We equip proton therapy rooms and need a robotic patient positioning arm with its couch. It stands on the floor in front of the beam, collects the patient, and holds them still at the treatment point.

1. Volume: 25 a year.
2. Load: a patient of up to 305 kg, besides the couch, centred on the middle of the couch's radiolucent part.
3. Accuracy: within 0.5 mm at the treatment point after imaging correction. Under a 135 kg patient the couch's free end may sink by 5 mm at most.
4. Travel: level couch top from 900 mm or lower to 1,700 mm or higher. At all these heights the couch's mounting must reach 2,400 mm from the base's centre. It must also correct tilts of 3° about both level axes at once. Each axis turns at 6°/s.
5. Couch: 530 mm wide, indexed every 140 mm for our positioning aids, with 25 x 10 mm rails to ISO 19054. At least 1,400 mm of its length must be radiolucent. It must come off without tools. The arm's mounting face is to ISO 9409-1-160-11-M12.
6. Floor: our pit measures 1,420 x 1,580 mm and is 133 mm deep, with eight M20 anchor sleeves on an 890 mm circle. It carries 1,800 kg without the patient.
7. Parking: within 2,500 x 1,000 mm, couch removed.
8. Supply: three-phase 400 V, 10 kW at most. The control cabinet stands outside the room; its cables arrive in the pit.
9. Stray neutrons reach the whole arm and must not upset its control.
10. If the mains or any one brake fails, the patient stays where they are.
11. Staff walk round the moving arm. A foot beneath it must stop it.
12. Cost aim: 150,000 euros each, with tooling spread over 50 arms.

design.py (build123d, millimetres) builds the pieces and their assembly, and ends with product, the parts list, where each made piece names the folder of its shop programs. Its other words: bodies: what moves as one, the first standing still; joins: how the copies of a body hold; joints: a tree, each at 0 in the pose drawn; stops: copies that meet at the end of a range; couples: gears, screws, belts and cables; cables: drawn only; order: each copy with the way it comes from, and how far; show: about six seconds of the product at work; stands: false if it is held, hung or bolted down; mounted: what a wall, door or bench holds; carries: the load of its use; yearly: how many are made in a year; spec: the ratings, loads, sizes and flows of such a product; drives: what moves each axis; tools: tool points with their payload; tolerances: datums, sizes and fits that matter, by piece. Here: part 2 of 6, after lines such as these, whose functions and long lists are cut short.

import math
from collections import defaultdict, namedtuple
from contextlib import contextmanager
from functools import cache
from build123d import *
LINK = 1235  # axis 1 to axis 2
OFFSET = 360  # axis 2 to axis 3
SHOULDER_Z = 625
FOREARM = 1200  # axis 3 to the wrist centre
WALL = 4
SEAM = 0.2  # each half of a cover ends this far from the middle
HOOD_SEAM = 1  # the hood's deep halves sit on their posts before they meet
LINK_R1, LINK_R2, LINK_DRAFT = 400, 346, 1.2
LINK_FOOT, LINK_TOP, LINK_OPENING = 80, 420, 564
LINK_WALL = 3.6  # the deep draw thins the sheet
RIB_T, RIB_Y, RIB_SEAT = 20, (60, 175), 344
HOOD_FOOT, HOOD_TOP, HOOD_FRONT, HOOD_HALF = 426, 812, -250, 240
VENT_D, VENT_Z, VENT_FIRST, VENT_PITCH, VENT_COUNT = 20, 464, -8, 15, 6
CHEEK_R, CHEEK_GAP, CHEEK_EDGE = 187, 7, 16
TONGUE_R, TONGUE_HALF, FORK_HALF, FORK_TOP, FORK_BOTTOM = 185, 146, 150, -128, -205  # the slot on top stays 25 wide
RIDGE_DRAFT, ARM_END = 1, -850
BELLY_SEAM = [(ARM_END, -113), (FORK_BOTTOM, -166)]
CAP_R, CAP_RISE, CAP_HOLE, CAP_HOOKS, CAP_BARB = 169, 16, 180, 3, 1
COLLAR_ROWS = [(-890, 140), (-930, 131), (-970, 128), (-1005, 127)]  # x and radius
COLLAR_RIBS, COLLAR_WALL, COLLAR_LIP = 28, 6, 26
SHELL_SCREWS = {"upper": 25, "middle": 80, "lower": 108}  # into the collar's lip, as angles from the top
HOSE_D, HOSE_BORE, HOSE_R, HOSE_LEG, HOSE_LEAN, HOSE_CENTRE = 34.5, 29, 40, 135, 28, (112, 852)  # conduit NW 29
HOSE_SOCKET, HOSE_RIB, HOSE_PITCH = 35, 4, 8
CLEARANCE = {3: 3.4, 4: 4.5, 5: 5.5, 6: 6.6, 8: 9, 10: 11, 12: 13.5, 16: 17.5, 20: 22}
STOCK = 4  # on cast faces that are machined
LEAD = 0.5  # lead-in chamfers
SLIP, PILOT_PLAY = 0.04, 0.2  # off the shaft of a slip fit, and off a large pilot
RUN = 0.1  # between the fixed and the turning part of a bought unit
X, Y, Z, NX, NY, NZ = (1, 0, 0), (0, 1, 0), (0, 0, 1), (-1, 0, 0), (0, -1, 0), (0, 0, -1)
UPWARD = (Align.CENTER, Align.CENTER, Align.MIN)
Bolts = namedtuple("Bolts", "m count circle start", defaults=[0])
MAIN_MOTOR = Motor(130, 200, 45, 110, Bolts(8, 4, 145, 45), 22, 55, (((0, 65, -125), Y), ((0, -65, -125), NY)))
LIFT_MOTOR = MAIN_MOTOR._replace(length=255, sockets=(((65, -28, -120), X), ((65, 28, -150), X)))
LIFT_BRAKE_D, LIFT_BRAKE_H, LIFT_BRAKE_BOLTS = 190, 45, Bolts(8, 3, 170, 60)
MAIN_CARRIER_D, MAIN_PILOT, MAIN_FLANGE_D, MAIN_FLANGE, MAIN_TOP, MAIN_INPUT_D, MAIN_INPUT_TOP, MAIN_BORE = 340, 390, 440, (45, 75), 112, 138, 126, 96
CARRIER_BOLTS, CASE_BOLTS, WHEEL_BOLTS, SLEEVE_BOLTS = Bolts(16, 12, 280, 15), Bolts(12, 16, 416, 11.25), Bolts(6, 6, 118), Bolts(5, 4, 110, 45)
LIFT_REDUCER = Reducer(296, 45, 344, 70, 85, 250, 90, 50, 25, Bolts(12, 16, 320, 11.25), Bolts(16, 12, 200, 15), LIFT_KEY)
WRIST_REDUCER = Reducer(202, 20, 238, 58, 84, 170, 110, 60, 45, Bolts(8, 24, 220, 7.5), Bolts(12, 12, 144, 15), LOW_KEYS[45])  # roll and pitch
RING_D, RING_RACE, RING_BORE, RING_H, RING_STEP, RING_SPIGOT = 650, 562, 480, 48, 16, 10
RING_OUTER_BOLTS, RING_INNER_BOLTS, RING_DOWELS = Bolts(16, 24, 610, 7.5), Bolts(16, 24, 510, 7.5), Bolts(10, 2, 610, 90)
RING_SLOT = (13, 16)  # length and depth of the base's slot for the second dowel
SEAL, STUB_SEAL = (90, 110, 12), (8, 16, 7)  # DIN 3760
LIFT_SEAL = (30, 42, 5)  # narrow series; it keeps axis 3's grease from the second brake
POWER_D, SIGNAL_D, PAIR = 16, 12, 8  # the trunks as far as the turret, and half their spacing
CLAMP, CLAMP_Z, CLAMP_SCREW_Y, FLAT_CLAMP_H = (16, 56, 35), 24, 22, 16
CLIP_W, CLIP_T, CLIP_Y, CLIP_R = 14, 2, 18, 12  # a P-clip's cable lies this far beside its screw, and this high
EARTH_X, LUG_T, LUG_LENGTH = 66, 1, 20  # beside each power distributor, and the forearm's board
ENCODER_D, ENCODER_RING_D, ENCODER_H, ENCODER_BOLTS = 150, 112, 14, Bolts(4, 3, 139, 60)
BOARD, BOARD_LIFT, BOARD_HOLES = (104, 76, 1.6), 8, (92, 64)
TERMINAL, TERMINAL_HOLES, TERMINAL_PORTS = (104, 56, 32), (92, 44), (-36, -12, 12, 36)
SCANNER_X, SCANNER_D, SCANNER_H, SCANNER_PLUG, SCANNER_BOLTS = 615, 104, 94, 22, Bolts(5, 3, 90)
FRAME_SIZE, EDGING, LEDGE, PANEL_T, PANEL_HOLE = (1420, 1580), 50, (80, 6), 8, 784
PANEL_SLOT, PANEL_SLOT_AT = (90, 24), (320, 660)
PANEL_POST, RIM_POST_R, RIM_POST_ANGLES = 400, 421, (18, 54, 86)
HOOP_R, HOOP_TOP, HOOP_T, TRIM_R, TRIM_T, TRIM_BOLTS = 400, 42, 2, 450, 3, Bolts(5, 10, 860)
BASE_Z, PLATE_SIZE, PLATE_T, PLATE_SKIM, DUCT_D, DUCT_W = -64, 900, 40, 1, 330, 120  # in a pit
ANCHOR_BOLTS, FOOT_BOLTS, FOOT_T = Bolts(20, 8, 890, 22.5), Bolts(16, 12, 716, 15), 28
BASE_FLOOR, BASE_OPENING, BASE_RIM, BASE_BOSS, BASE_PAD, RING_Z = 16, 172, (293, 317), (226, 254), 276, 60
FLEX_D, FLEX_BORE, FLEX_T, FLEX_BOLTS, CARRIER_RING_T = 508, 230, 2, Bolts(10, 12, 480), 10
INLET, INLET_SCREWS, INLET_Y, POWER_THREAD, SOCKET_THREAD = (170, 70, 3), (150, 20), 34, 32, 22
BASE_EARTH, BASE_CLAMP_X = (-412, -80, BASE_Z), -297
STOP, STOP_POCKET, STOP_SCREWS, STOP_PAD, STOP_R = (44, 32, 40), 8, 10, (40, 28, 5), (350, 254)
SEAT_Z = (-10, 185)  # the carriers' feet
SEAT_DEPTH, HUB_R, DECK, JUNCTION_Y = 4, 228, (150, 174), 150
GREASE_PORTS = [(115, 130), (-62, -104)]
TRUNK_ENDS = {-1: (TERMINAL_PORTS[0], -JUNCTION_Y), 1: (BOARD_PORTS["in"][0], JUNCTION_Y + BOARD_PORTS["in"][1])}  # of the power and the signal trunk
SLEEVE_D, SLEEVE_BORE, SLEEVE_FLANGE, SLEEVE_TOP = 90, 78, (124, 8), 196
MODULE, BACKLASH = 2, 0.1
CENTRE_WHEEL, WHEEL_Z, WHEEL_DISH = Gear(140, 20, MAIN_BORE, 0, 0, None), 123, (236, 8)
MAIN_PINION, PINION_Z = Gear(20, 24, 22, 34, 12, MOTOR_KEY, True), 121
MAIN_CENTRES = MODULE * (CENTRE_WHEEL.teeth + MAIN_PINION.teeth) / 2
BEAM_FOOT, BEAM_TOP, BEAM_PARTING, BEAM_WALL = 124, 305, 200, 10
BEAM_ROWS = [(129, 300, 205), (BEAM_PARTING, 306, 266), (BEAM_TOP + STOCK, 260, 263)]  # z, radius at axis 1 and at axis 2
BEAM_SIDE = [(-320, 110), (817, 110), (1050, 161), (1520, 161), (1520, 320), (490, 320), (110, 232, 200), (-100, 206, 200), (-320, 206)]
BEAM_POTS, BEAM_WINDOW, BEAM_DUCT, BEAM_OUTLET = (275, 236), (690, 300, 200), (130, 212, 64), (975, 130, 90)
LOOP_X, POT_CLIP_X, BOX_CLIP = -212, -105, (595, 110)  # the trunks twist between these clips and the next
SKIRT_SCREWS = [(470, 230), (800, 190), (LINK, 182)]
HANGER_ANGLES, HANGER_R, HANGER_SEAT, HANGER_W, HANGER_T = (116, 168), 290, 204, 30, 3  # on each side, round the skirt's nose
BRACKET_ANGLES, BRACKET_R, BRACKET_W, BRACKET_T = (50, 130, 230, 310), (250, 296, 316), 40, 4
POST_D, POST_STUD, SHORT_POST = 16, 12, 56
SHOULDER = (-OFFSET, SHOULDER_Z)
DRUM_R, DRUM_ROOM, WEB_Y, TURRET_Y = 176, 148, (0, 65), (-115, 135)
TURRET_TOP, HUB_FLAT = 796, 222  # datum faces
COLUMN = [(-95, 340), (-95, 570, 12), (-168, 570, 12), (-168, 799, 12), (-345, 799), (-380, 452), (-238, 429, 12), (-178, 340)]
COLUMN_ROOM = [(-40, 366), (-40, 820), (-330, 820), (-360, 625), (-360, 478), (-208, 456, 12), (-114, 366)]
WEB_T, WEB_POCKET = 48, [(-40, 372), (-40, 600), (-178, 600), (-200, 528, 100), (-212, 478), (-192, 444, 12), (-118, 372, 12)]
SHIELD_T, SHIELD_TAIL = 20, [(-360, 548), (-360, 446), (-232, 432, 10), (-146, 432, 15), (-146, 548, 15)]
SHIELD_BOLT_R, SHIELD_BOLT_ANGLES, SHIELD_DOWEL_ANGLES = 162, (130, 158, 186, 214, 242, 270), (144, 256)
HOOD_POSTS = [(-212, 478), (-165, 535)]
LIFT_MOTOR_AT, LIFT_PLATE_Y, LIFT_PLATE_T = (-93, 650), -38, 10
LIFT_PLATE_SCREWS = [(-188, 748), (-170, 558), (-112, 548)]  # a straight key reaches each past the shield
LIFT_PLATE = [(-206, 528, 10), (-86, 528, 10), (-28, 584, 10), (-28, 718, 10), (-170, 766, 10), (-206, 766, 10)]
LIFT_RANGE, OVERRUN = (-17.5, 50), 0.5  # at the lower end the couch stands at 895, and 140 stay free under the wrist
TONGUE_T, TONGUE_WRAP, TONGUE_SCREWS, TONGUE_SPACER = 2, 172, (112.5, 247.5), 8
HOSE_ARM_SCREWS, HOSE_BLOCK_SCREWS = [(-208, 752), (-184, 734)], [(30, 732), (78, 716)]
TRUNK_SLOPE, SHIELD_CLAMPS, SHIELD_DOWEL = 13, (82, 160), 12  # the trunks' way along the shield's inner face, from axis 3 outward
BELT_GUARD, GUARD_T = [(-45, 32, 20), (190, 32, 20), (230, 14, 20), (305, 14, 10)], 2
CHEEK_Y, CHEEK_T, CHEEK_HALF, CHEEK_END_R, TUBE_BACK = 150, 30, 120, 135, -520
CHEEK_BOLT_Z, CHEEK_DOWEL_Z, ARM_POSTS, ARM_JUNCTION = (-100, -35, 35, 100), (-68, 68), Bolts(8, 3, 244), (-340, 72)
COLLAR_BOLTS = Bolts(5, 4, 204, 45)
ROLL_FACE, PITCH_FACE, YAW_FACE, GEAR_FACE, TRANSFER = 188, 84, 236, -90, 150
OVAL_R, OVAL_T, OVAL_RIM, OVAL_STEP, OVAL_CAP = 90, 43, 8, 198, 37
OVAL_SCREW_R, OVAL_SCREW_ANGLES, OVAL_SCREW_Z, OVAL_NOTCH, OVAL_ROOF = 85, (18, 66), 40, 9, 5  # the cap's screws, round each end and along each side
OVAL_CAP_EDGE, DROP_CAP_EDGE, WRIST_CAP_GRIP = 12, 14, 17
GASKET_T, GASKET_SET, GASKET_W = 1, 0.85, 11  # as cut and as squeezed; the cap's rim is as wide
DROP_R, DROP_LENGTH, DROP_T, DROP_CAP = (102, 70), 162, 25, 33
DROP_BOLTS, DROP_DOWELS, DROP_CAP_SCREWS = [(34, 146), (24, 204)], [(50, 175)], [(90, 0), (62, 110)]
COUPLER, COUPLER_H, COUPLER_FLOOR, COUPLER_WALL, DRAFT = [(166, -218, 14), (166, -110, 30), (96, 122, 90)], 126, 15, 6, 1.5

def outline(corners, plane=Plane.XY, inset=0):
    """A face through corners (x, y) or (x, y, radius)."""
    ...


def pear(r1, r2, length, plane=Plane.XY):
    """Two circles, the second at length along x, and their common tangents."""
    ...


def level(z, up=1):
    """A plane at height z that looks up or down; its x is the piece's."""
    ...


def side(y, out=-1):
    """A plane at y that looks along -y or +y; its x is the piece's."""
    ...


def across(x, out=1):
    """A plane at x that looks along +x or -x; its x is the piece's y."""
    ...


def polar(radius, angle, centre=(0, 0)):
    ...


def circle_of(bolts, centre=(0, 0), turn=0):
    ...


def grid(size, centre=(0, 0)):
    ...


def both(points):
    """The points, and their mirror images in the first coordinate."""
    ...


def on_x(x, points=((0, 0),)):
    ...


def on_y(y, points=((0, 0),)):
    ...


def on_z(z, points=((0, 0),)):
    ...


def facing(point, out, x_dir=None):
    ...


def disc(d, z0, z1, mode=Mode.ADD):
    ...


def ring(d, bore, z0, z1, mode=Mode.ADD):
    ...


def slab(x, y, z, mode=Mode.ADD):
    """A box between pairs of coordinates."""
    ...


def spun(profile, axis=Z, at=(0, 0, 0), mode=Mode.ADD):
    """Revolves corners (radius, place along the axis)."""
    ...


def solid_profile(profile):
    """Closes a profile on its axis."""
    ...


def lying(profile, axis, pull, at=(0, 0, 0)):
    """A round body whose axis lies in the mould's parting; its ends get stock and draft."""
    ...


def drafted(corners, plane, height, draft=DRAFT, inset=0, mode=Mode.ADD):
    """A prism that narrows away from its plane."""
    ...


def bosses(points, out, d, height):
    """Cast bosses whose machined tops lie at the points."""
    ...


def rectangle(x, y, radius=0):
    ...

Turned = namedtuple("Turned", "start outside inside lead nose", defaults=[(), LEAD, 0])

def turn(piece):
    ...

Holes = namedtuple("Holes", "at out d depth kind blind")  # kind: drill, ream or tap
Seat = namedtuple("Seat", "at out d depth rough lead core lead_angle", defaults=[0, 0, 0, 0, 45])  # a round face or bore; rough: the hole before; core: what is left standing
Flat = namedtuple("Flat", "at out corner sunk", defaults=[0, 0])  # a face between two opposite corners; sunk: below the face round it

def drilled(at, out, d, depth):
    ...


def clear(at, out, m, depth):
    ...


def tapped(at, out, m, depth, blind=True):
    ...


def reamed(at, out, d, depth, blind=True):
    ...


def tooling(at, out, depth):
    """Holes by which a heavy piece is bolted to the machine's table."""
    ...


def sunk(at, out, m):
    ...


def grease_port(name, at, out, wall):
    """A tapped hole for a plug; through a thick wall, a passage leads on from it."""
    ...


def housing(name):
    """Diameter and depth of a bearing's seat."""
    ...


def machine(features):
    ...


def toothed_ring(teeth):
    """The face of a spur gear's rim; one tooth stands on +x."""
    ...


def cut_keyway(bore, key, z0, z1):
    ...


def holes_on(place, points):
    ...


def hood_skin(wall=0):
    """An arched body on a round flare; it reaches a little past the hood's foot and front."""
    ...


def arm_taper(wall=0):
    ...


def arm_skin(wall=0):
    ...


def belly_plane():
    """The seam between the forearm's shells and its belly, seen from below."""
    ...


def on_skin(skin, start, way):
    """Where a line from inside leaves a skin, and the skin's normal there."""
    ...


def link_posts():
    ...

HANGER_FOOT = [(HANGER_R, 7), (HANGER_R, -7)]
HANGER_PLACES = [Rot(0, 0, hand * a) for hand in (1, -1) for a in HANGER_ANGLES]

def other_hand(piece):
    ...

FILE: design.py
def hose_place():
    return Pos(HOSE_CENTRE[0], 0, HOSE_CENTRE[1]) * Rot(0, HOSE_LEAN, 0)


@cache
def hood_cuts(hand):
    cuts = {f"vent {k + 1}": drilled(*on_skin(hood_skin(), (0, 0, VENT_Z), (*polar(1, hand * (90 - VENT_FIRST - k * VENT_PITCH)), 0)), VENT_D, WALL + 1)
            for k in range(VENT_COUNT)}
    legs = [tuple((hose_place() * Pos(x, 0, -80)).position) for x in (HOSE_R, -HOSE_R)]
    cuts["hose"] = drilled(legs, tuple(hose_place().z_axis.direction), HOSE_SOCKET + 3, 45)
    cuts["posts"] = clear(on_y(hand * HOOD_HALF, HOOD_POSTS), (0, hand, 0), 5, WALL)
    cuts["top"] = drilled(*on_skin(hood_skin(), (62, hand * 42, SHOULDER_Z), Z), 4.5, WALL)
    return cuts


def hood_relief():
    """Where the edge round the shoulder leaves its arc, and runs on straight to clear the raised forearm."""
    start = polar(CHEEK_R + CHEEK_GAP, 90 - LIFT_RANGE[1], SHOULDER)
    return start, polar(120, 180 - LIFT_RANGE[1], start)


@cache
def make_hood_right():
    with BuildPart() as hood:
        add(hood_skin())
        slab((HOOD_FRONT, 400), (HOOD_SEAM, 400), (HOOD_FOOT, 900), Mode.INTERSECT)
        add(hood_skin(WALL), mode=Mode.SUBTRACT)
        with BuildSketch(Plane.XZ):
            with BuildLine():
                arc = CenterArc(SHOULDER, CHEEK_R + CHEEK_GAP, -90, 180 - LIFT_RANGE[1])
                Polyline(*hood_relief(), arc @ 0)
            make_face()
        extrude(amount=400, both=True, mode=Mode.SUBTRACT)
        machine(hood_cuts(1))
    return hood.part


@cache
def make_hood_left():
    return other_hand(make_hood_right())


def tongue_screws(y, radius):
    return [(on_y(y, [polar(radius, a, SHOULDER)]), on_y(0, [polar(1, a)])[0]) for a in TONGUE_SCREWS]


TONGUE_SCREW_Y = (TURRET_Y[0] - SHIELD_T / 2, 50)  # into the bearing shield and into the turret's web


@cache
def make_tongue_cover():
    """Rolled sheet that closes the turret between the forearm's cheeks."""
    radii, end = (TONGUE_R, TONGUE_R - TONGUE_T), HOOD_FRONT - 1
    with BuildPart() as cover:
        with BuildSketch(Plane.XZ):
            with BuildLine():
                outer, inner = [CenterArc(SHOULDER, r, 90, TONGUE_WRAP) for r in radii]
                Line(outer @ 1, inner @ 1)
                Polyline(outer @ 0, *[(end, SHOULDER_Z + r) for r in radii], inner @ 0)
            make_face()
        extrude(amount=TONGUE_HALF, both=True)
        machine(dict(enumerate(clear(at, out, 5, TONGUE_T) for y in TONGUE_SCREW_Y for at, out in tongue_screws(y, TONGUE_R))))
    return cover.part


def collar_screw(angle):
    return on_skin(arm_taper(), (ARM_END + COLLAR_LIP / 2, 0, 0), (0, *polar(1, angle)))


@cache
def arm_shell_cuts(hand):
    return {"posts": clear(on_y(hand * HOOD_HALF, circle_of(ARM_POSTS)), (0, hand, 0), 5, WALL),
            **{name: drilled(*collar_screw(90 - hand * angle), 4.5, WALL) for name, angle in SHELL_SCREWS.items()}}


def belly_gap():
    """What the belly takes from the side view of the shells."""
    front, back = BELLY_SEAM
    return [front, (*back, 3), (back[0], -250), (front[0], -250)]


@cache
def make_arm_shell_right():
    with BuildPart() as shell:
        add(arm_skin())
        slab((ARM_END, 300), (SEAM, 300), (-300, 300), Mode.INTERSECT)
        add(arm_skin(WALL), mode=Mode.SUBTRACT)
        extrude(outline(belly_gap(), Plane.XZ), 300, Y, mode=Mode.SUBTRACT)
        fork = [(FORK_TOP, 250), (FORK_TOP, 0), (FORK_BOTTOM, 0), (FORK_BOTTOM, -250), (250, -250), (250, 250)]
        extrude(outline(fork, Plane.XZ), FORK_HALF, Y, mode=Mode.SUBTRACT)
        with Locations(side(HOOD_HALF)):
            Cylinder(CAP_HOLE / 2, 4 * WALL, mode=Mode.SUBTRACT)
        machine(arm_shell_cuts(1))
    return shell.part


@cache
def make_arm_shell_left():
    return other_hand(make_arm_shell_right())


@cache
def belly_posts():
    """Under the cheeks' edges, where the belly lies one short post below them."""
    y = CHEEK_Y + CHEEK_T / 2
    x = round(on_skin(arm_taper(WALL), (FORK_BOTTOM, y, -CHEEK_HALF - SHORT_POST - 0.4), NX)[0][0][0])
    return [(x, y), (x, -y)]


@cache
def belly_screws():
    posts = {f"post {k + 1}": drilled(on_skin(arm_taper(), (*p, 0), NZ)[0], NZ, 6, WALL) for k, p in enumerate(belly_posts())}
    return {**posts, "collar": drilled(*collar_screw(-80), 4.5, WALL)}


def belly_cuts():
    plane = belly_plane()
    return {name: holes._replace(at=[tuple(plane.to_local_coords(Vector(holes.at[0])))], out=tuple(plane.to_local_coords(plane.origin + holes.out)))
            for name, holes in belly_screws().items()}


@cache
def make_belly():
    """Built on its seam."""
    onto_seam = belly_plane().location.inverse()
    with BuildPart() as belly:
        add(onto_seam * arm_taper())
        slab((4.5, math.dist(*BELLY_SEAM) - 3), (-300, 300), (0.3, 300), Mode.INTERSECT)
        add(onto_seam * arm_taper(WALL), mode=Mode.SUBTRACT)
        machine(belly_cuts())
    return belly.part


def collar_section(x, radius=0, wall=0):
    """A closed curve through even angles: a circle, or the forearm's own section."""
    ways = [Vector(0, *polar(1, 2.5 + 5 * k)) for k in range(72)]
    points = [Vector(x, 0, 0) + w * radius if radius else on_skin(arm_taper(wall), (x, 0, 0), w)[0][0] for w in ways]
    return Face(Wire(Edge.make_spline(points, periodic=True, parameters=list(range(73)))))


@cache
def make_collar():
    nose, front = ROLL_FACE + WRIST_REDUCER.face - FOREARM, COLLAR_ROWS[-1]
    with BuildPart() as collar:
        loft([collar_section(ARM_END - 0.5), *[collar_section(*row) for row in COLLAR_ROWS]])
        loft([collar_section(x, wall=WALL + 0.1) for x in (ARM_END - 4, ARM_END + COLLAR_LIP)], ruled=True)  # the lip under the shells
        inner, web = front[1] - COLLAR_WALL, WRIST_REDUCER.output_d / 2 + 4
        spun([(0, front[0]), (inner, front[0]), (inner, nose - 5), (web, nose - 5), (web, nose), (inner, nose),
              (inner + 2, nose + 10), (137, ARM_END - 8), (137, ARM_END + COLLAR_LIP), (0, ARM_END + COLLAR_LIP)], X, mode=Mode.SUBTRACT)
        flute = outline([(front[0] + 12, front[1] + 3), (front[0] + 16, front[1] - 2), (-935, front[1] + 0.5), (-895, 140), (-935, 140)], Plane.XZ)
        extrude([Rot(360 * (k + 0.5) / COLLAR_RIBS, 0, 0) * flute for k in range(COLLAR_RIBS)], 3, both=True, mode=Mode.SUBTRACT)
        screws = [belly_screws()["collar"], *[arm_shell_cuts(hand)[name] for hand in (1, -1) for name in SHELL_SCREWS]]
        machine({"web": clear(on_x(nose - 5, circle_of(COLLAR_BOLTS)), NX, 5, 5), **{k: s._replace(d=3.3, depth=30) for k, s in enumerate(screws)}})
    return collar.part


@cache
def make_shoulder_cap():
    hook = CAP_HOLE / 2 - 0.2
    with BuildPart() as cap:
        for wall, mode in ((0, Mode.ADD), (3, Mode.SUBTRACT)):
            spun([(0, 0), (CAP_R - wall, 0), (CAP_R - wall, 9 - wall, 7 - wall), (60, CAP_RISE - wall, 1500), (0, CAP_RISE - wall)], mode=mode)
        barb = [(hook - 2.6, 13), (hook, 13), (hook, -WALL - 0.1), (hook + CAP_BARB, -WALL - 0.1 - CAP_BARB), (hook - 0.6, -WALL - 6), (hook - 2.6, -WALL - 6)]
        spigot = [(hook - 4, 13), (hook - 0.1, 13), (hook - 0.1, -WALL), (hook - 1, -WALL - 2), (hook - 4, -WALL - 2)]
        for k in range(CAP_HOOKS):  # hooks that let go under a pull, and between them a spigot for the side loads
            for section, start, arc in ((barb, 12, 36), (spigot, 50, 80)):
                revolve(Rot(0, 0, 360 * k / CAP_HOOKS + start) * outline(section, Plane.XZ), Axis.Z, arc)
    return cap.part


def upright(y):
    """For pear(): a plane at y whose x points up."""
    return Plane((0, y, 0), Z, Y)


OVAL_Y, DROP_Y = GEAR_FACE - OVAL_T, PITCH_FACE + WRIST_REDUCER.face
GEAR_CAP_Y = OVAL_Y - GASKET_SET
OVAL_CAP_SCREWS = [(x, height) for x, z in (*[polar(OVAL_SCREW_R, -a) for a in OVAL_SCREW_ANGLES], (OVAL_SCREW_R, OVAL_SCREW_Z)) for height in (z, TRANSFER - z)]
GEAR_CAP_CUTS = {"screws": clear(on_y(GEAR_CAP_Y - WRIST_CAP_GRIP, both(OVAL_CAP_SCREWS)), NY, 4, WRIST_CAP_GRIP)}
GEAR_CAP_PORTS = {**grease_port("grease in", [(-OVAL_R, GEAR_CAP_Y - 10, TRANSFER / 2)], NX, GASKET_W),  # level with the mesh, and at the bottom
                  **grease_port("grease out", [(0, GEAR_CAP_Y - 10, -OVAL_R)], NZ, GASKET_W)}


def gear_cap_notches():
    """Room for each screw's head, open to the side."""
    with BuildSketch(side(GEAR_CAP_Y - OVAL_CAP)) as notches:
        for x, z in both(OVAL_CAP_SCREWS):
            outward = Vector(x, z - min(max(z, 0), TRANSFER)).normalized()
            SlotCenterPoint(Vector(x, z) + outward * OVAL_NOTCH / 2, (x, z), OVAL_NOTCH)
    return notches.sketch


@cache
def make_gear_cap():
    """The transfer gears' grease cover: twelve screws, 70 apart, press its stiff rim on the gasket with 2 MPa."""
    with BuildPart() as cap:
        extrude(pear(OVAL_R, OVAL_R, TRANSFER, upright(GEAR_CAP_Y)), OVAL_CAP, NY)
        fillet(cap.faces().sort_by(Axis.Y)[0].edges(), OVAL_CAP_EDGE)
        extrude(pear(OVAL_R - GASKET_W, OVAL_R - GASKET_W, TRANSFER, upright(GEAR_CAP_Y)), OVAL_CAP - OVAL_ROOF, NY, mode=Mode.SUBTRACT)
        extrude(gear_cap_notches(), OVAL_CAP - WRIST_CAP_GRIP, Y, mode=Mode.SUBTRACT)
        machine({**GEAR_CAP_CUTS, **GEAR_CAP_PORTS})
    return cap.part


@cache
def make_cap_gasket():
    """Keeps the transfer gears' grease under their cap; x is up."""
    with BuildPart() as gasket:
        with BuildSketch():
            add(pear(OVAL_R, OVAL_R, TRANSFER))
            add(pear(OVAL_R - GASKET_W, OVAL_R - GASKET_W, TRANSFER), mode=Mode.SUBTRACT)
            with Locations([p[::-1] for p in both(OVAL_CAP_SCREWS)]):
                Circle(CLEARANCE[4] / 2, mode=Mode.SUBTRACT)
        extrude(amount=GASKET_T)
    return gasket.part


@cache
def make_cable_cap():
    rim, screws = DROP_Y + DROP_T, both(DROP_CAP_SCREWS)
    with BuildPart() as room:
        extrude(pear(*[r - WALL for r in DROP_R], DROP_LENGTH, upright(rim)), DROP_CAP - WALL, Y)
        fillet(room.faces().sort_by(Axis.Y)[-1].edges(), DROP_CAP_EDGE - WALL)
        with Locations([facing(p, Y) for p in on_y(rim, screws)]):
            Cylinder(9, DROP_CAP, align=UPWARD, mode=Mode.SUBTRACT)
    with BuildPart() as cap:
        extrude(pear(*DROP_R, DROP_LENGTH, upright(rim)), DROP_CAP, Y)
        fillet(cap.faces().sort_by(Axis.Y)[-1].edges(), DROP_CAP_EDGE)
        add(room.part, mode=Mode.SUBTRACT)
        tops = on_y(rim + DROP_CAP, screws)
        machine({"screws": clear(tops, Y, 4, DROP_CAP), "heads": Seat(tops, Y, 8, DROP_CAP - WRIST_CAP_GRIP)})
    return cap.part


@cache
def make_hose_block():
    """Holds both ends of the hose, and the hood's halves, from below."""
    with BuildPart() as block:
        with Locations(hose_place()):
            slab((-68, 68), (-56, WEB_Y[1]), (-HOSE_LEG - 18, -60))
        add(hood_skin(WALL), mode=Mode.INTERSECT)
        with Locations([hose_place() * Pos(x, 0, 0) for x in (HOSE_R, -HOSE_R)]):
            disc(HOSE_SOCKET, -HOSE_LEG, 0, Mode.SUBTRACT)
            disc(HOSE_BORE, -HOSE_LEG - 30, 0, Mode.SUBTRACT)
        machine({"arm": Holes(on_y(WEB_Y[1], HOSE_BLOCK_SCREWS), Y, 3.3, 16, "drill", True),
                 **{hand: hood_cuts(hand)["top"]._replace(d=3.3, depth=20, blind=True) for hand in (1, -1)}})
    return block.part


def post_turning(length):
    return Turned(-POST_STUD, [(8, -2.5), (6.2, 0), (POST_D, length)])


def post_cuts(length):
    return {"screw": tapped(on_z(length), Z, 5, 12), "tommy hole": drilled(on_x(POST_D / 2, [(0, length - 26)]), X, 4, POST_D)}


def post(length):
    """Carries a cover or a cable clip."""
    with BuildPart() as piece:
        turn(post_turning(length))
        machine(post_cuts(length))
    return piece.part


HOOD_POST, LINK_POST = HOOD_HALF - WALL - TURRET_Y[1], RIB_SEAT - SEAT_Z[0] - DECK[1]


@cache
def make_short_post():
    return post(SHORT_POST)


@cache
def make_hood_post():
    return post(HOOD_POST)


@cache
def make_link_post():
    return post(LINK_POST)


BRACKET_FOOT = [(BRACKET_R[0], 10), (BRACKET_R[0], -10)]
CLINCH_HOLE = 6.4  # for an M5 self-clinching nut


@cache
def make_cover_bracket():
    """Reaches round the turret's stop lug, from the beam's rim to the shell; x is the radius from axis 2."""
    t, top, (foot, screw, back) = BRACKET_T, LINK_TOP - LINK_WALL, BRACKET_R
    with BuildPart() as bracket:
        section = [(foot - 10, BEAM_TOP), (back, BEAM_TOP, 2 * t), (back, top, 2 * t), (screw - 10, top), (screw - 10, top - t),
                   (back - t, top - t, t), (back - t, BEAM_TOP + t, t), (foot - 10, BEAM_TOP + t)]
        extrude(outline(section, Plane.XZ), BRACKET_W / 2, both=True)
        machine({"foot": clear(on_z(BEAM_TOP + t, BRACKET_FOOT), Z, 5, t), "nut": drilled(on_z(top, [(screw, 0)]), Z, CLINCH_HOLE, t)})
    return bracket.part


# ================================================================ floor set
def mitred(section, length):
    """A side of the floor frame along x, with its outer edge on y = 0."""
    with BuildPart() as bar:
        extrude(outline(section, Plane.YZ), length / 2, both=True)
        extrude(outline([(-length / 2, 0), (length / 2, 0), (0, length / 2)]), 200, both=True, mode=Mode.INTERSECT)
    return bar.part


# An aluminium floor-hatch profile: the edging that shows, a ledge for the panels and a leg in the screed.
FRAME_SECTION = [(0, 0), (0, -40), (LEDGE[1], -40), (LEDGE[1], -LEDGE[1]), (EDGING - LEDGE[1], -LEDGE[1]), (EDGING - LEDGE[1], -PANEL_T - LEDGE[1]),
                 (LEDGE[0], -PANEL_T - LEDGE[1]), (LEDGE[0], -PANEL_T), (EDGING, -PANEL_T), (EDGING, 0)]


@cache
def make_frame_front():
    return mitred(FRAME_SECTION, FRAME_SIZE[0])


@cache
def make_frame_side():
    return mitred(FRAME_SECTION, FRAME_SIZE[1])


TRIM_SCREWS = [p for p in circle_of(TRIM_BOLTS) if p[0] > 0]
PANEL_POSTS = [(x, s * y) for x, y in ((PANEL_POST, PANEL_POST), *[polar(RIM_POST_R, a) for a in RIM_POST_ANGLES]) for s in (1, -1)]
FLOOR_PANEL_CUTS = {"posts": clear(on_z(0, PANEL_POSTS), Z, 5, PANEL_T), "heads": Seat(on_z(0, PANEL_POSTS), Z, 12, 4),
                    "trim": tapped(on_z(0, TRIM_SCREWS), Z, 5, PANEL_T, False)}


@cache
def make_floor_panel():
    x, y = (size / 2 - EDGING - 1 for size in FRAME_SIZE)
    with BuildPart() as panel:
        with BuildSketch():
            add(outline(rectangle((0.5, x), (-y, y))))
            Circle(PANEL_HOLE / 2, mode=Mode.SUBTRACT)
            fillet(vertices().filter_by(lambda v: abs(v.Y) > 1), 2)
            with Locations(PANEL_SLOT_AT, (PANEL_SLOT_AT[0], -PANEL_SLOT_AT[1])):
                SlotOverall(*PANEL_SLOT, mode=Mode.SUBTRACT)
        extrude(amount=-PANEL_T)
        machine(FLOOR_PANEL_CUTS)
    return panel.part


@cache
def make_ring_flange():
    with BuildPart() as flange:
        ring(2 * TRIM_R, PANEL_HOLE, 0, TRIM_T)
        split(bisect_by=across(0.5))
        machine({"screws": clear(on_z(TRIM_T, TRIM_SCREWS), Z, 5, TRIM_T)})
    return flange.part


HOOP_WRAP = 179.8


@cache
def make_ring_hoop():
    with BuildPart() as hoop:
        section = outline(rectangle((HOOP_R - HOOP_T, HOOP_R), (TRIM_T, HOOP_TOP)), Plane.XZ)
        revolve(Rot(0, 0, -HOOP_WRAP / 2) * section, Axis.Z, HOOP_WRAP)
    return hoop.part


# ================================================================ base
PLATE_TOP = BASE_Z + PLATE_SKIM
ANCHOR_PLATE_CUTS = {
    "base seat": Seat(on_z(BASE_Z), Z, 790, rough=DUCT_D),
    "post seats": Seat(on_z(BASE_Z, both(PANEL_POSTS)), Z, 30),
    "earth face": Seat([(BASE_EARTH[0] + 6, *BASE_EARTH[1:])], Z, 30),
    "earth": tapped([BASE_EARTH], Z, 5, 12),
    "inlet": tapped(on_x(-PLATE_SIZE / 2, grid(INLET_SCREWS, (0, PLATE_TOP - PLATE_T / 2))), NX, 5, 12),
    "anchors": clear(on_z(PLATE_TOP, circle_of(ANCHOR_BOLTS)), Z, 20, PLATE_T),
    "base": tapped(on_z(BASE_Z, circle_of(FOOT_BOLTS)), Z, 16, PLATE_T, False),
    "posts": tapped(on_z(BASE_Z, both(PANEL_POSTS)), Z, 8, 16)}


def anchor_blank():
    with BuildSketch() as blank:
        RectangleRounded(PLATE_SIZE, PLATE_SIZE, 30)
        Circle(DUCT_D / 2, mode=Mode.SUBTRACT)
        Rectangle(PLATE_SIZE, DUCT_W, align=(Align.MAX, Align.CENTER), mode=Mode.SUBTRACT)  # the trunks' way out to the inlet
    return blank.face()


@cache
def make_anchor_plate():
    with BuildPart() as plate:
        extrude(level(PLATE_TOP) * anchor_blank(), PLATE_T, NZ)
        machine(ANCHOR_PLATE_CUTS)
    return plate.part


def stop_screws(x):
    return [(x - STOP_SCREWS, 0), (x + STOP_SCREWS, 0)]


def stop_seat(x, face):
    """The pocket's walls take the blow; the screws only hold the block down."""
    floor = face - STOP_POCKET
    return {"stop pocket": Flat(on_z(floor, grid((STOP[0] + 22, STOP[1] + RUN), (x, 0))[:2]), Z, 10, STOP_POCKET),
            "stop": tapped(on_z(floor, stop_screws(x)), Z, 10, 25)}


BASE_PARTING = BASE_Z + 2
BASE_CLAMP = facing((BASE_CLAMP_X, 0, BASE_Z), NZ, X)
CLAMP_FEET = [(0, CLAMP_SCREW_Y), (0, -CLAMP_SCREW_Y)]
FLEX_Z = SEAT_Z[0] - FLEX_T
BASE_CUTS = {
    "tooling": tooling(on_z(BASE_Z + BASE_FLOOR, circle_of(Bolts(8, 8, 390))), Z, BASE_FLOOR),
    "foot": Seat(on_z(BASE_Z), NZ, 790, rough=2 * BASE_PAD - 10),
    "ring seat": Seat(on_z(RING_Z), Z, 660, rough=560),
    "stop face": Seat(on_z(RING_Z, [(-STOP_R[0], 0)]), Z, 124),
    "flex seat": Seat(on_z(FLEX_Z), Z, FLEX_D + 8, rough=2 * BASE_BOSS[0] - 8),
    **stop_seat(-STOP_R[0], RING_Z),
    "lugs": Seat(on_z(BASE_Z + FOOT_T, circle_of(FOOT_BOLTS)), Z, 32),
    "feet": clear(on_z(BASE_Z + FOOT_T, circle_of(FOOT_BOLTS)), Z, 16, FOOT_T),
    "flex": tapped(on_z(FLEX_Z, circle_of(FLEX_BOLTS)), Z, 10, 21),
    "ring": tapped(on_z(RING_Z, circle_of(RING_OUTER_BOLTS)), Z, 16, 32),
    "dowel": reamed(on_z(RING_Z, circle_of(RING_DOWELS)[:1]), Z, RING_DOWELS.m, 15),
    "clamp": tapped(*holes_on(BASE_CLAMP, CLAMP_FEET), 5, 12)}


@cache
def base_casting():
    foot, floor, top, boss = BASE_Z - STOCK, BASE_Z + BASE_FLOOR, RING_Z + STOCK, FLEX_Z + STOCK
    pad = [(BASE_PAD - 4, BASE_PARTING, 3), (BASE_PAD, foot), (BASE_RIM[1] + 2, foot)]
    with BuildPart() as casting:
        spun([(BASE_OPENING, BASE_PARTING), *pad, (BASE_RIM[1] + 3, BASE_PARTING), (BASE_RIM[1], top), (BASE_RIM[0], top), (BASE_RIM[0] - 3, floor, 8),
              (BASE_BOSS[1] + 2, floor, 8), (BASE_BOSS[1], boss), (BASE_BOSS[0], boss), (BASE_BOSS[0] - 2, floor, 8), (BASE_OPENING + 1, floor)])
        bosses(on_z(RING_Z, circle_of(RING_OUTER_BOLTS)), Z, 36, RING_Z - BASE_PARTING)
        with BuildPart(mode=Mode.PRIVATE) as lug:
            for height in (FOOT_T, foot - BASE_PARTING):
                drafted([(305, -24), (384, -24, 18), (384, 24, 18), (305, 24)], level(BASE_PARTING), height)
        with PolarLocations(0, FOOT_BOLTS.count, FOOT_BOLTS.start):
            add(lug.part)
        drafted(rectangle((-STOP_R[0] - 27, -305), (-34, 34), 8), level(BASE_PARTING), top - BASE_PARTING)
    return casting.part


def ring_slot():
    """The slewing ring's first dowel places it. The second clocks it in this slot, whatever their distance."""
    with BuildSketch(level(RING_Z)) as slot:
        with Locations(circle_of(RING_DOWELS)[1]):
            SlotOverall(RING_SLOT[0], RING_DOWELS.m, rotation=RING_DOWELS.start)
    return slot.sketch


@cache
def make_base_housing():
    with BuildPart() as piece:
        add(base_casting())
        machine(BASE_CUTS)
        extrude(ring_slot(), RING_SLOT[1], NZ, mode=Mode.SUBTRACT)
    return piece.part


FLEX_CUTS = {"base": clear(on_z(FLEX_T, circle_of(FLEX_BOLTS)), Z, 10, FLEX_T), "carrier": clear(on_z(FLEX_T, circle_of(CARRIER_BOLTS)), Z, 16, FLEX_T)}
CARRIER_RING_CUTS = {"carrier": clear(on_z(0, circle_of(CARRIER_BOLTS)), NZ, 16, CARRIER_RING_T)}


@cache
def make_flex_plate():
    """Takes the torque of axis 1 and leaves weight and tilt to the slewing ring: an error of 0.3 in height puts 4 kN on the reducer."""
    with BuildPart() as plate:
        ring(FLEX_D, FLEX_BORE, 0, FLEX_T)
        machine(FLEX_CUTS)
    return plate.part


@cache
def make_carrier_ring():
    """Clamps the flex plate to the carrier where the slewing ring has centred it."""
    with BuildPart() as piece:
        ring(MAIN_CARRIER_D - 10, FLEX_BORE, 0, CARRIER_RING_T)
        machine(CARRIER_RING_CUTS)
    return piece.part


INLET_Z = BASE_Z - CLAMP_Z
INLET_PLACE = facing((-PLATE_SIZE / 2, 0, INLET_Z), NX, NY)
INLETS = {"Power socket": INLET_Y, "Signal socket": -INLET_Y}


@cache
def make_inlet_plate():
    """On the anchor plate's edge, where the plugs lie free under a floor panel."""
    with BuildPart() as plate:
        with BuildSketch():
            RectangleRounded(*INLET[:2], 5)
        extrude(amount=INLET[2])
        machine({"screws": clear(on_z(0, grid(INLET_SCREWS, (0, PLATE_TOP - PLATE_T / 2 - INLET_Z))), NZ, 5, INLET[2]),
                 "sockets": drilled([(x, 0, 0) for x in INLETS.values()], NZ, POWER_THREAD + 0.5, INLET[2])})
    return plate.part


STOP_CUTS = {"heads": sunk(on_z(STOP[2], stop_screws(0)), Z, 10), "screws": clear(on_z(STOP[2], stop_screws(0)), Z, 10, STOP[2] + STOP_POCKET)}


@cache
def make_stop_block():
    """Bears the drive's peak torque, 24 kN on axis 2."""
    with BuildPart() as block:
        with Locations((0, 0, -STOP_POCKET)):
            Box(*STOP[:2], STOP[2] + STOP_POCKET, align=UPWARD)
        machine(STOP_CUTS)
    return block.part


# ================================================================ the drive of axes 1 and 2
def hub_cuts(seat):
    """The seats for reducer, motor, seal, encoder and junctions in a hub whose reducer stands at this height."""
    flange, deck, motor = seat + MAIN_FLANGE[1], seat + DECK[1], (MAIN_CENTRES, 0)
    return {
        "case face": Seat(on_z(flange), NZ, 2 * HUB_R + 8, rough=MAIN_PILOT - 12),
        "case pilot": Seat(on_z(flange), NZ, MAIN_PILOT, MAIN_TOP - MAIN_FLANGE[1] + 2, MAIN_PILOT - 12, 1),
        "motor pilot": Seat(on_z(deck, [motor]), Z, MAIN_MOTOR.pilot, 8, 80, LEAD),
        "seal seat": Seat(on_z(deck), Z, SEAL[1], SEAL[2], MAIN_BORE, LEAD),
        "case": tapped(on_z(flange, circle_of(CASE_BOLTS)), NZ, 12, 24),
        "motor": tapped(on_z(deck, circle_of(MAIN_MOTOR.bolts, motor)), Z, 8, 16),
        "encoder": tapped(on_z(deck, circle_of(ENCODER_BOLTS)), Z, 4, 10),
        "board": tapped(on_z(deck, grid(BOARD_HOLES, (0, JUNCTION_Y))), Z, 3, 8),
        "earth": tapped(on_z(deck, [(EARTH_X, -JUNCTION_Y)]), Z, 5, 13),
        "terminal": tapped(on_z(deck, grid(TERMINAL_HOLES, (0, -JUNCTION_Y))[:2]), Z, 4, 10),
        **grease_port("grease", on_z(deck, GREASE_PORTS), Z, DECK[1] - DECK[0])}


def gear_room(seat, reach=12):
    """The cored room under a deck, with its ways up to the motor and round the cable sleeve."""
    r = MAIN_PILOT / 2 - STOCK
    with BuildPart() as room:
        spun([(0, seat + MAIN_FLANGE[1] - reach), (r, seat + MAIN_FLANGE[1] - reach), (r - 2, seat + DECK[0], 4), (0, seat + DECK[0])])
        with Locations((0, 0, seat + DECK[0] - 10)):
            Cylinder(MAIN_BORE / 2 + 1, DECK[1] - DECK[0] + 10 + reach, align=UPWARD)
            with Locations((MAIN_CENTRES, 0, 0)):
                Cylinder(41, DECK[1] - DECK[0] + 10 + reach, align=UPWARD)
    return room.part


SLEEVE_TURNING = Turned(0, [SLEEVE_FLANGE, (SLEEVE_D, SLEEVE_TOP)], [(SLEEVE_BORE, SLEEVE_TOP)], 1)
SLEEVE_CUTS = {"screws": clear(on_z(0, circle_of(SLEEVE_BOLTS)), NZ, 5, SLEEVE_FLANGE[1])}


@cache
def make_cable_sleeve():
    with BuildPart() as sleeve:
        turn(SLEEVE_TURNING)
        machine(SLEEVE_CUTS)
    return sleeve.part


def gear_turning(gear, addendum=1):
    rim, end = MODULE * (gear.teeth + 2 * addendum), gear.width + gear.hub
    if gear.hub:
        return Turned(0, [(rim, gear.width), (gear.hub_d, end)], [(gear.bore, end)], 0.3)
    return Turned(0, [(rim, end)], [(MAIN_INPUT_D, MAIN_INPUT_TOP - WHEEL_Z), (gear.bore, end - WHEEL_DISH[1]), (WHEEL_DISH[0], end)], 0.3)


def gear_cuts(gear):
    if gear.set_screw:
        return {"set screw": tapped(on_x(-gear.hub_d / 2, [(0, gear.width + gear.hub / 2)]), NX, 5, (gear.hub_d - gear.bore) / 2 + 1, False)}
    return {} if gear.key else {"screws": clear(on_z(gear.width - WHEEL_DISH[1], circle_of(WHEEL_BOLTS)), Z, 6, gear.width - WHEEL_DISH[1])}


def spur_gear(gear):
    with BuildPart() as piece:
        turn(gear_turning(gear, -1.3))
        if gear.key:
            cut_keyway(gear.bore, gear.key, 0, gear.width + gear.hub)
        machine(gear_cuts(gear))
        extrude(toothed_ring(gear.teeth), gear.width, Z)
    return piece.part


@cache
def make_centre_wheel():
    return spur_gear(CENTRE_WHEEL)


@cache
def make_main_pinion():
    return spur_gear(MAIN_PINION)


# ================================================================ link beam
AXIS_2 = (LINK, 0)
POT_FLOOR = SEAT_Z[1] - 25
SKIRT_BOSSES = [(x, s * y) for x, y in SKIRT_SCREWS for s in (1, -1)]
BRACKET_PLACES = [Pos(LINK, 0, 0) * Rot(0, 0, a) for a in BRACKET_ANGLES]

BOX_FLOOR = BEAM_ROWS[0][0] + BEAM_WALL
POT_CLIPS = [Pos(POT_CLIP_X, y - CLIP_Y, SEAT_Z[0] + DECK[1]) for _, y in TRUNK_ENDS.values()]
BOX_CLIPS = [Pos(BOX_CLIP[0], 0, BOX_FLOOR) * Rot(0, 0, a) * Pos(0, BOX_CLIP[1] - CLIP_Y, 0) for a in (180, 0)]
SCANNER_SCREWS = circle_of(SCANNER_BOLTS, (SCANNER_X, 0))
BEAM_CUTS = {
    "tooling": tooling(on_z(BEAM_FOOT, [(x, s * y) for x, y in ((570, 75), (690, 75), (810, 75), (1335, 165)) for s in (1, -1)]), NZ, 70),
    "deck": Seat(on_z(SEAT_Z[0] + DECK[1]), Z, 544, rough=MAIN_BORE),
    "rim": Seat(on_z(BEAM_TOP, [AXIS_2]), Z, 650, rough=2 * BEAM_POTS[1] - 4),
    "carrier seat": Seat(on_z(SEAT_Z[1] + SEAT_DEPTH, [AXIS_2]), Z, MAIN_CARRIER_D, SEAT_DEPTH, 130, LEAD),
    "ring seat": Seat(on_z(BEAM_FOOT - RING_SPIGOT), NZ, 580, RING_SPIGOT, core=RING_BORE - PILOT_PLAY / 2),
    "bolt face": Seat(on_z(POT_FLOOR, [AXIS_2]), NZ, 326, rough=130),
    "skirt bosses": Seat(on_z(BEAM_FOOT, SKIRT_BOSSES), NZ, 32),
    "hanger seats": Seat([tuple((place * Pos(HANGER_R, 0, HANGER_SEAT)).position) for place in HANGER_PLACES], Z, 48),
    "scanner pad": Seat(on_z(BEAM_FOOT, [(SCANNER_X, 0)]), NZ, SCANNER_D + 12),
    **hub_cuts(SEAT_Z[0]),
    "ring": clear(on_z(SEAT_Z[0] + DECK[1], circle_of(RING_INNER_BOLTS)), Z, 16, SEAT_Z[0] + DECK[1] - BEAM_FOOT),
    "carrier": clear(on_z(POT_FLOOR, circle_of(CARRIER_BOLTS, AXIS_2)), NZ, 16, SEAT_Z[1] - POT_FLOOR),
    **stop_seat(LINK - STOP_R[1], BEAM_TOP),
    "brackets": tapped([tuple((place * Pos(*p, BEAM_TOP)).position) for place in BRACKET_PLACES for p in BRACKET_FOOT], Z, 5, 12),
    "posts": tapped(on_z(SEAT_Z[0] + DECK[1], link_posts()), Z, 8, 16),
    "skirt": tapped(on_z(BEAM_FOOT, SKIRT_BOSSES), NZ, 5, 10),
    "hangers": tapped([tuple((place * Pos(*p, HANGER_SEAT)).position) for place in HANGER_PLACES for p in HANGER_FOOT], Z, 5, 12),
    "scanner": clear(on_z(BEAM_FOOT, SCANNER_SCREWS), NZ, 5, BOX_FLOOR - BEAM_FOOT),
    "clip posts": tapped([tuple(place.position) for place in POT_CLIPS], Z, 8, 16),
    "clips": tapped([(*tuple(place.position)[:2], BOX_FLOOR - BEAM_WALL) for place in BOX_CLIPS], NZ, 5, BEAM_WALL, False),
    "scanner lead": drilled(on_z(BEAM_FOOT, [(SCANNER_X, 0)]), NZ, 20, 16)}


def beam_hull(wall=0):
    """The beam's outside, or with wall the room in it."""
    rows = [(z + wall * up, r1 - 1.2 * wall, r2 - 1.2 * wall) for (z, r1, r2), up in zip(BEAM_ROWS, (1, 0, -1.4))]
    with BuildPart() as hull:
        loft([pear(r1, r2, LINK, level(z)) for z, r1, r2 in rows], ruled=True)
        extrude(outline(BEAM_SIDE, Plane.XZ, 1.3 * wall), LINK_R1, both=True, mode=Mode.INTERSECT)
    return hull.part


@cache
def beam_pattern():
    under = BEAM_ROWS[0][0] + 2
    with BuildPart() as pattern:
        add(beam_hull())
        spun(solid_profile([(HUB_R, SEAT_Z[0] + MAIN_FLANGE[1] - STOCK), (HUB_R + 2, BEAM_FOOT - RING_SPIGOT - 8),
                            (RING_BORE / 2 + STOCK, BEAM_FOOT - STOCK), (284, BEAM_FOOT - STOCK), (288, under)]))
        bosses(on_z(POT_FLOOR, [AXIS_2]), NZ, 320, 4)
        bosses(on_z(BEAM_FOOT, SKIRT_BOSSES), NZ, 24, 40)
        bosses(on_z(BEAM_FOOT, [(SCANNER_X, 0)]), NZ, SCANNER_D + 4, 8)
        drafted(rectangle((STOP_R[0] - 20, STOP_R[0] + 22), (-16, 16), 4), level(under), RING_Z + STOP[2] - STOP_PAD[1] - 2 - under)  # stop lug
    return pattern.part


@cache
def beam_rooms():
    """Two pots, the box between them, and the ways for the harness."""
    deck, pot, top = SEAT_Z[0] + DECK[1] + STOCK, SEAT_Z[1] + SEAT_DEPTH, BEAM_TOP + 30
    with BuildPart() as rooms:
        add(beam_hull(BEAM_WALL))
        for x, r in ((0, BEAM_POTS[0] + 24), (LINK, BEAM_POTS[1] + 24)):
            with Locations((x, 0, 0)):
                disc(2 * r, 0, top, Mode.SUBTRACT)
        spun([(0, deck), (BEAM_POTS[0], deck, 5), (BEAM_POTS[0] + 3, top), (0, top)])
        spun([(0, POT_FLOOR - 30), (66, POT_FLOOR - 30), (66, pot), (206, pot, 10), (BEAM_POTS[1], pot + 22, 10), (BEAM_POTS[1] + 2, top), (0, top)], at=(LINK, 0, 0))
        slab((LINK - STOP_R[1] - 40, LINK - STOP_R[1] + 21), (-34, 34), (BEAM_TOP - 44, BEAM_TOP + STOCK), Mode.SUBTRACT)  # metal under the stop block
        for (x, length, width), z0, z1 in ((BEAM_WINDOW, BEAM_PARTING, top), (BEAM_OUTLET, BEAM_FOOT - 20, 172)):
            extrude(outline(rectangle((x - length / 2, x + length / 2), (-width / 2, width / 2), 30), level(z0)), z1 - z0)
        with Locations([facing(p, X) for p in on_x(200, both([BEAM_DUCT[:2]]))]):
            Cylinder(BEAM_DUCT[2] / 2, 130, align=UPWARD)
        add(gear_room(SEAT_Z[0], 30))
    return rooms.part


@cache
def make_link_beam():
    with BuildPart() as beam:
        add(beam_pattern())
        add(beam_rooms(), mode=Mode.SUBTRACT)
        machine(BEAM_CUTS)
    return beam.part


# ================================================================ turret and axis 3
TURRET_DECK = SEAT_Z[1] + DECK[1]
SHIELD_Y = TURRET_Y[0] - SHIELD_T
LIFT_FLOOR, LIFT_CORE_D = WEB_Y[1] - LIFT_REDUCER.back - 2, LIFT_SEAL[1] - 2 * STOCK  # the grease room's floor, and the cast hole in it
SHIELD_BOLTS = [polar(SHIELD_BOLT_R, a, SHOULDER) for a in SHIELD_BOLT_ANGLES]
SHIELD_DOWELS = [polar(SHIELD_BOLT_R, a, SHOULDER) for a in SHIELD_DOWEL_ANGLES]
TURRET_CLIPS = [Plane((0, s * PAIR, TURRET_DECK), (x, y - s * PAIR, 0), Z).location * Pos(0.55 * math.hypot(x, y - s * PAIR), -CLIP_Y, 0) for s, (x, y) in TRUNK_ENDS.items()]
TRUNK_WAY = facing((-OFFSET, TURRET_Y[0], SHOULDER_Z), Y, X) * Rot(0, 0, -TRUNK_SLOPE)
TURRET_CUTS = {
    "web tooling": tooling(on_y(WEB_Y[1] + STOCK, [(-180, 690), (-120, 490), *grid((40, 45), (-132, 440))]), Y, WEB_Y[1] + STOCK),
    "hub tooling": tooling(on_z(485, [(-330, -70), (-330, -30), (-270, -70), (-270, 105)]), Z, 60),
    "lug tooling": tooling(on_z(TURRET_DECK - 2, [(STOP_R[1] + 6, 0)]), Z, 42),
    "deck": Flat(on_z(TURRET_DECK, [(-76, -HUB_R - 1), (HUB_R + 4, HUB_R + 1)]), Z, 10),
    **hub_cuts(SEAT_Z[1]),
    "reducer face": Seat(on_y(WEB_Y[1], [SHOULDER]), Y, LIFT_REDUCER.flange_d + 10, rough=LIFT_REDUCER.pilot - 12),
    "reducer pilot": Seat(on_y(WEB_Y[1], [SHOULDER]), Y, LIFT_REDUCER.pilot, LIFT_REDUCER.back + 1, LIFT_REDUCER.pilot - 24, 1),
    "post bosses": Seat(on_y(TURRET_Y[1], HOOD_POSTS), Y, 34),
    "arm pad": Flat(on_y(WEB_Y[1], [(-226, 716), (-154, 812)]), Y, 10),
    "shield face": Flat(on_y(TURRET_Y[0], [(-545, 440), (-320, 810)]), NY, 10),
    "shield foot": Flat(on_y(TURRET_Y[0], [(-380, 420), (-180, 490)]), NY, 10),
    "plate bosses": Seat(on_y(LIFT_PLATE_Y, LIFT_PLATE_SCREWS), NY, 34),
    "brake face": Seat(on_y(WEB_Y[0], [SHOULDER]), NY, LIFT_BRAKE_D + 12, rough=LIFT_CORE_D - 2),
    "bearing seat": Seat(on_y(WEB_Y[0], [SHOULDER]), NY, *housing("6005"), LIFT_CORE_D - 2, LEAD),
    "lift seal seat": Seat(on_y(LIFT_FLOOR, [SHOULDER]), Y, LIFT_SEAL[1], LIFT_SEAL[2] + 2, LIFT_CORE_D - 2, LEAD),
    "reducer": tapped(on_y(WEB_Y[1], circle_of(LIFT_REDUCER.case_bolts, SHOULDER)), Y, 12, 24),
    "posts": tapped(on_y(TURRET_Y[1], HOOD_POSTS), Y, 8, 16),
    "hose arm": tapped(on_y(WEB_Y[1], HOSE_ARM_SCREWS), Y, 6, 14),
    "shield": tapped(on_y(TURRET_Y[0], SHIELD_BOLTS), NY, 10, 20),
    "dowels": reamed(on_y(TURRET_Y[0], SHIELD_DOWELS), NY, SHIELD_DOWEL, 15),
    "plate": tapped(on_y(LIFT_PLATE_Y, LIFT_PLATE_SCREWS), NY, 8, 18),
    "brake": tapped(on_y(WEB_Y[0], circle_of(LIFT_BRAKE_BOLTS, SHOULDER)), NY, 8, 11),
    "clip posts": tapped([tuple(place.position) for place in TURRET_CLIPS], Z, 8, 16),
    **{name: holes for k, s in enumerate(tongue_screws(WEB_Y[1] - LIFT_REDUCER.back - 3, DRUM_R))
       for name, holes in grease_port(f"lift grease {k + 1}", *s, 40).items()},
    **{f"tongue {k + 1}": tapped(*s, 5, 12) for k, s in enumerate(tongue_screws(TONGUE_SCREW_Y[1], TONGUE_R - TONGUE_T - TONGUE_SPACER))}}


def column_section(y):
    inset = abs(y) * math.tan(math.radians(1.25))
    with BuildSketch() as section:
        add(outline(COLUMN, inset=inset))
        with Locations(SHOULDER):
            Circle(DRUM_R - inset)
    return side(y) * section.face()


@cache
def turret_pattern():
    """A web that carries the reducer, behind a front wall that runs round under axis 3, on the hub of axis 2."""
    near, far, web = TURRET_Y[0] - STOCK, TURRET_Y[1] - STOCK, WEB_Y[1] + STOCK
    with BuildPart() as pattern:
        loft([column_section(y) for y in (near, 0, far)], ruled=True)
        for y, out, room_r in ((WEB_Y[0], -1, DRUM_ROOM - 2), (web, 1, DRUM_R + 6)):
            drafted(COLUMN_ROOM, side(y), -out * 130, -DRAFT, mode=Mode.SUBTRACT)
            spun([(0, 0), (room_r, 0), (room_r + 3, 130), (0, 130)], (0, out, 0), (-OFFSET, y, SHOULDER_Z), Mode.SUBTRACT)
        drafted(WEB_POCKET, side(WEB_T), -130, -DRAFT, mode=Mode.SUBTRACT)
        drafted(rectangle((-420, -295), (420, 480)), side(web), -130, -DRAFT, mode=Mode.SUBTRACT)
        bosses(on_y(WEB_Y[0], [SHOULDER]), NY, LIFT_BRAKE_D + 6, 2)
        bosses(on_y(LIFT_PLATE_Y, LIFT_PLATE_SCREWS), NY, 26, 2 - LIFT_PLATE_Y)
        bosses(on_y(TURRET_Y[1], HOOD_POSTS), Y, 24, TURRET_Y[1] - WEB_T + 2)
        lying([(HUB_R, SEAT_Z[1] + MAIN_FLANGE[1]), (HUB_R, TURRET_DECK)], Z, Y)
        for half in (16, -16):  # stop lug
            drafted(rectangle((HUB_R - 10, STOP_R[1] + 20), (BEAM_TOP + STOP[2] - STOP_PAD[1], TURRET_DECK - 2)), side(0), half)
    return pattern.part


@cache
def reducer_room():
    hole, r = LIFT_CORE_D / 2, LIFT_REDUCER.pilot / 2 - STOCK
    with BuildPart() as room:
        spun([(0, -10), (hole + 1, -10), (hole, 0), (hole + 1, LIFT_FLOOR), (r - 2, LIFT_FLOOR, 4), (r, WEB_Y[1] + 10), (0, WEB_Y[1] + 10)], Y, (-OFFSET, 0, SHOULDER_Z))
    return room.part


@cache
def make_turret():
    with BuildPart() as turret:
        add(turret_pattern())
        add([gear_room(SEAT_Z[1]), reducer_room()], mode=Mode.SUBTRACT)
        slab((-600, 300), (-HUB_FLAT, HUB_FLAT), (0, TURRET_TOP), Mode.INTERSECT)
        machine(TURRET_CUTS)
    return turret.part


SHIELD_CUTS = {
    "bearing seat": Seat(on_y(SHIELD_Y, [SHOULDER]), NY, *housing("61918"), 114, LEAD),
    "heads": sunk(on_y(SHIELD_Y, SHIELD_BOLTS), NY, 10),
    "bolts": clear(on_y(SHIELD_Y, SHIELD_BOLTS), NY, 10, SHIELD_T),
    "dowels": reamed(on_y(SHIELD_Y, SHIELD_DOWELS), NY, SHIELD_DOWEL, SHIELD_T, False),
    "posts": tapped(on_y(SHIELD_Y, HOOD_POSTS), NY, 8, SHIELD_T, False),
    "encoder": tapped(on_y(SHIELD_Y, circle_of(ENCODER_BOLTS, SHOULDER)), NY, 4, 10),
    "clamps": tapped(*holes_on(TRUNK_WAY, [(x, y) for x in SHIELD_CLAMPS for _, y in CLAMP_FEET]), 5, 12),
    **{f"tongue {k + 1}": tapped(*s, 5, 12) for k, s in enumerate(tongue_screws(TONGUE_SCREW_Y[0], TONGUE_R - TONGUE_T))}}


def shield_blank():
    with BuildSketch() as blank:
        add(outline(SHIELD_TAIL))
        with Locations(SHOULDER):
            Circle(TONGUE_R - TONGUE_T)
            Circle(SHIELD_CUTS["bearing seat"].rough / 2 + 1, mode=Mode.SUBTRACT)
    return blank.face()


@cache
def make_bearing_shield():
    with BuildPart() as shield:
        extrude(side(TURRET_Y[0]) * shield_blank(), SHIELD_T, NY)
        machine(SHIELD_CUTS)
    return shield.part


@cache
def make_belt_guard():
    """Stands between the trunks and the pulleys, 25 from their faces: the belt slides off and out through that gap, with only the hood taken off."""
    with BuildPart() as guard:
        extrude(outline([*BELT_GUARD, *[(x, -y, r) for x, y, r in BELT_GUARD[::-1]]]), GUARD_T)
        machine({"clamps": clear(on_z(GUARD_T, [(x, y) for x in SHIELD_CLAMPS for _, y in CLAMP_FEET]), Z, 5, GUARD_T)})
    return guard.part


def lift_plate_blank():
    with BuildSketch() as blank:
        add(outline(LIFT_PLATE))
        with Locations(LIFT_PLATE_SCREWS):
            SlotOverall(15, CLEARANCE[8], mode=Mode.SUBTRACT)  # to tension the belt
        with Locations(LIFT_MOTOR_AT):
            Circle(LIFT_MOTOR.pilot / 2 + 0.2, mode=Mode.SUBTRACT)
    return blank.face()


@cache
def make_lift_motor_plate():
    with BuildPart() as plate:
        extrude(side(LIFT_PLATE_Y) * lift_plate_blank(), LIFT_PLATE_T, NY)
        machine(LIFT_PLATE_CUTS)
    return plate.part


LIFT_PLATE_CUTS = {"motor": tapped(on_y(LIFT_PLATE_Y, circle_of(LIFT_MOTOR.bolts, LIFT_MOTOR_AT)), Y, 8, LIFT_PLATE_T, False)}
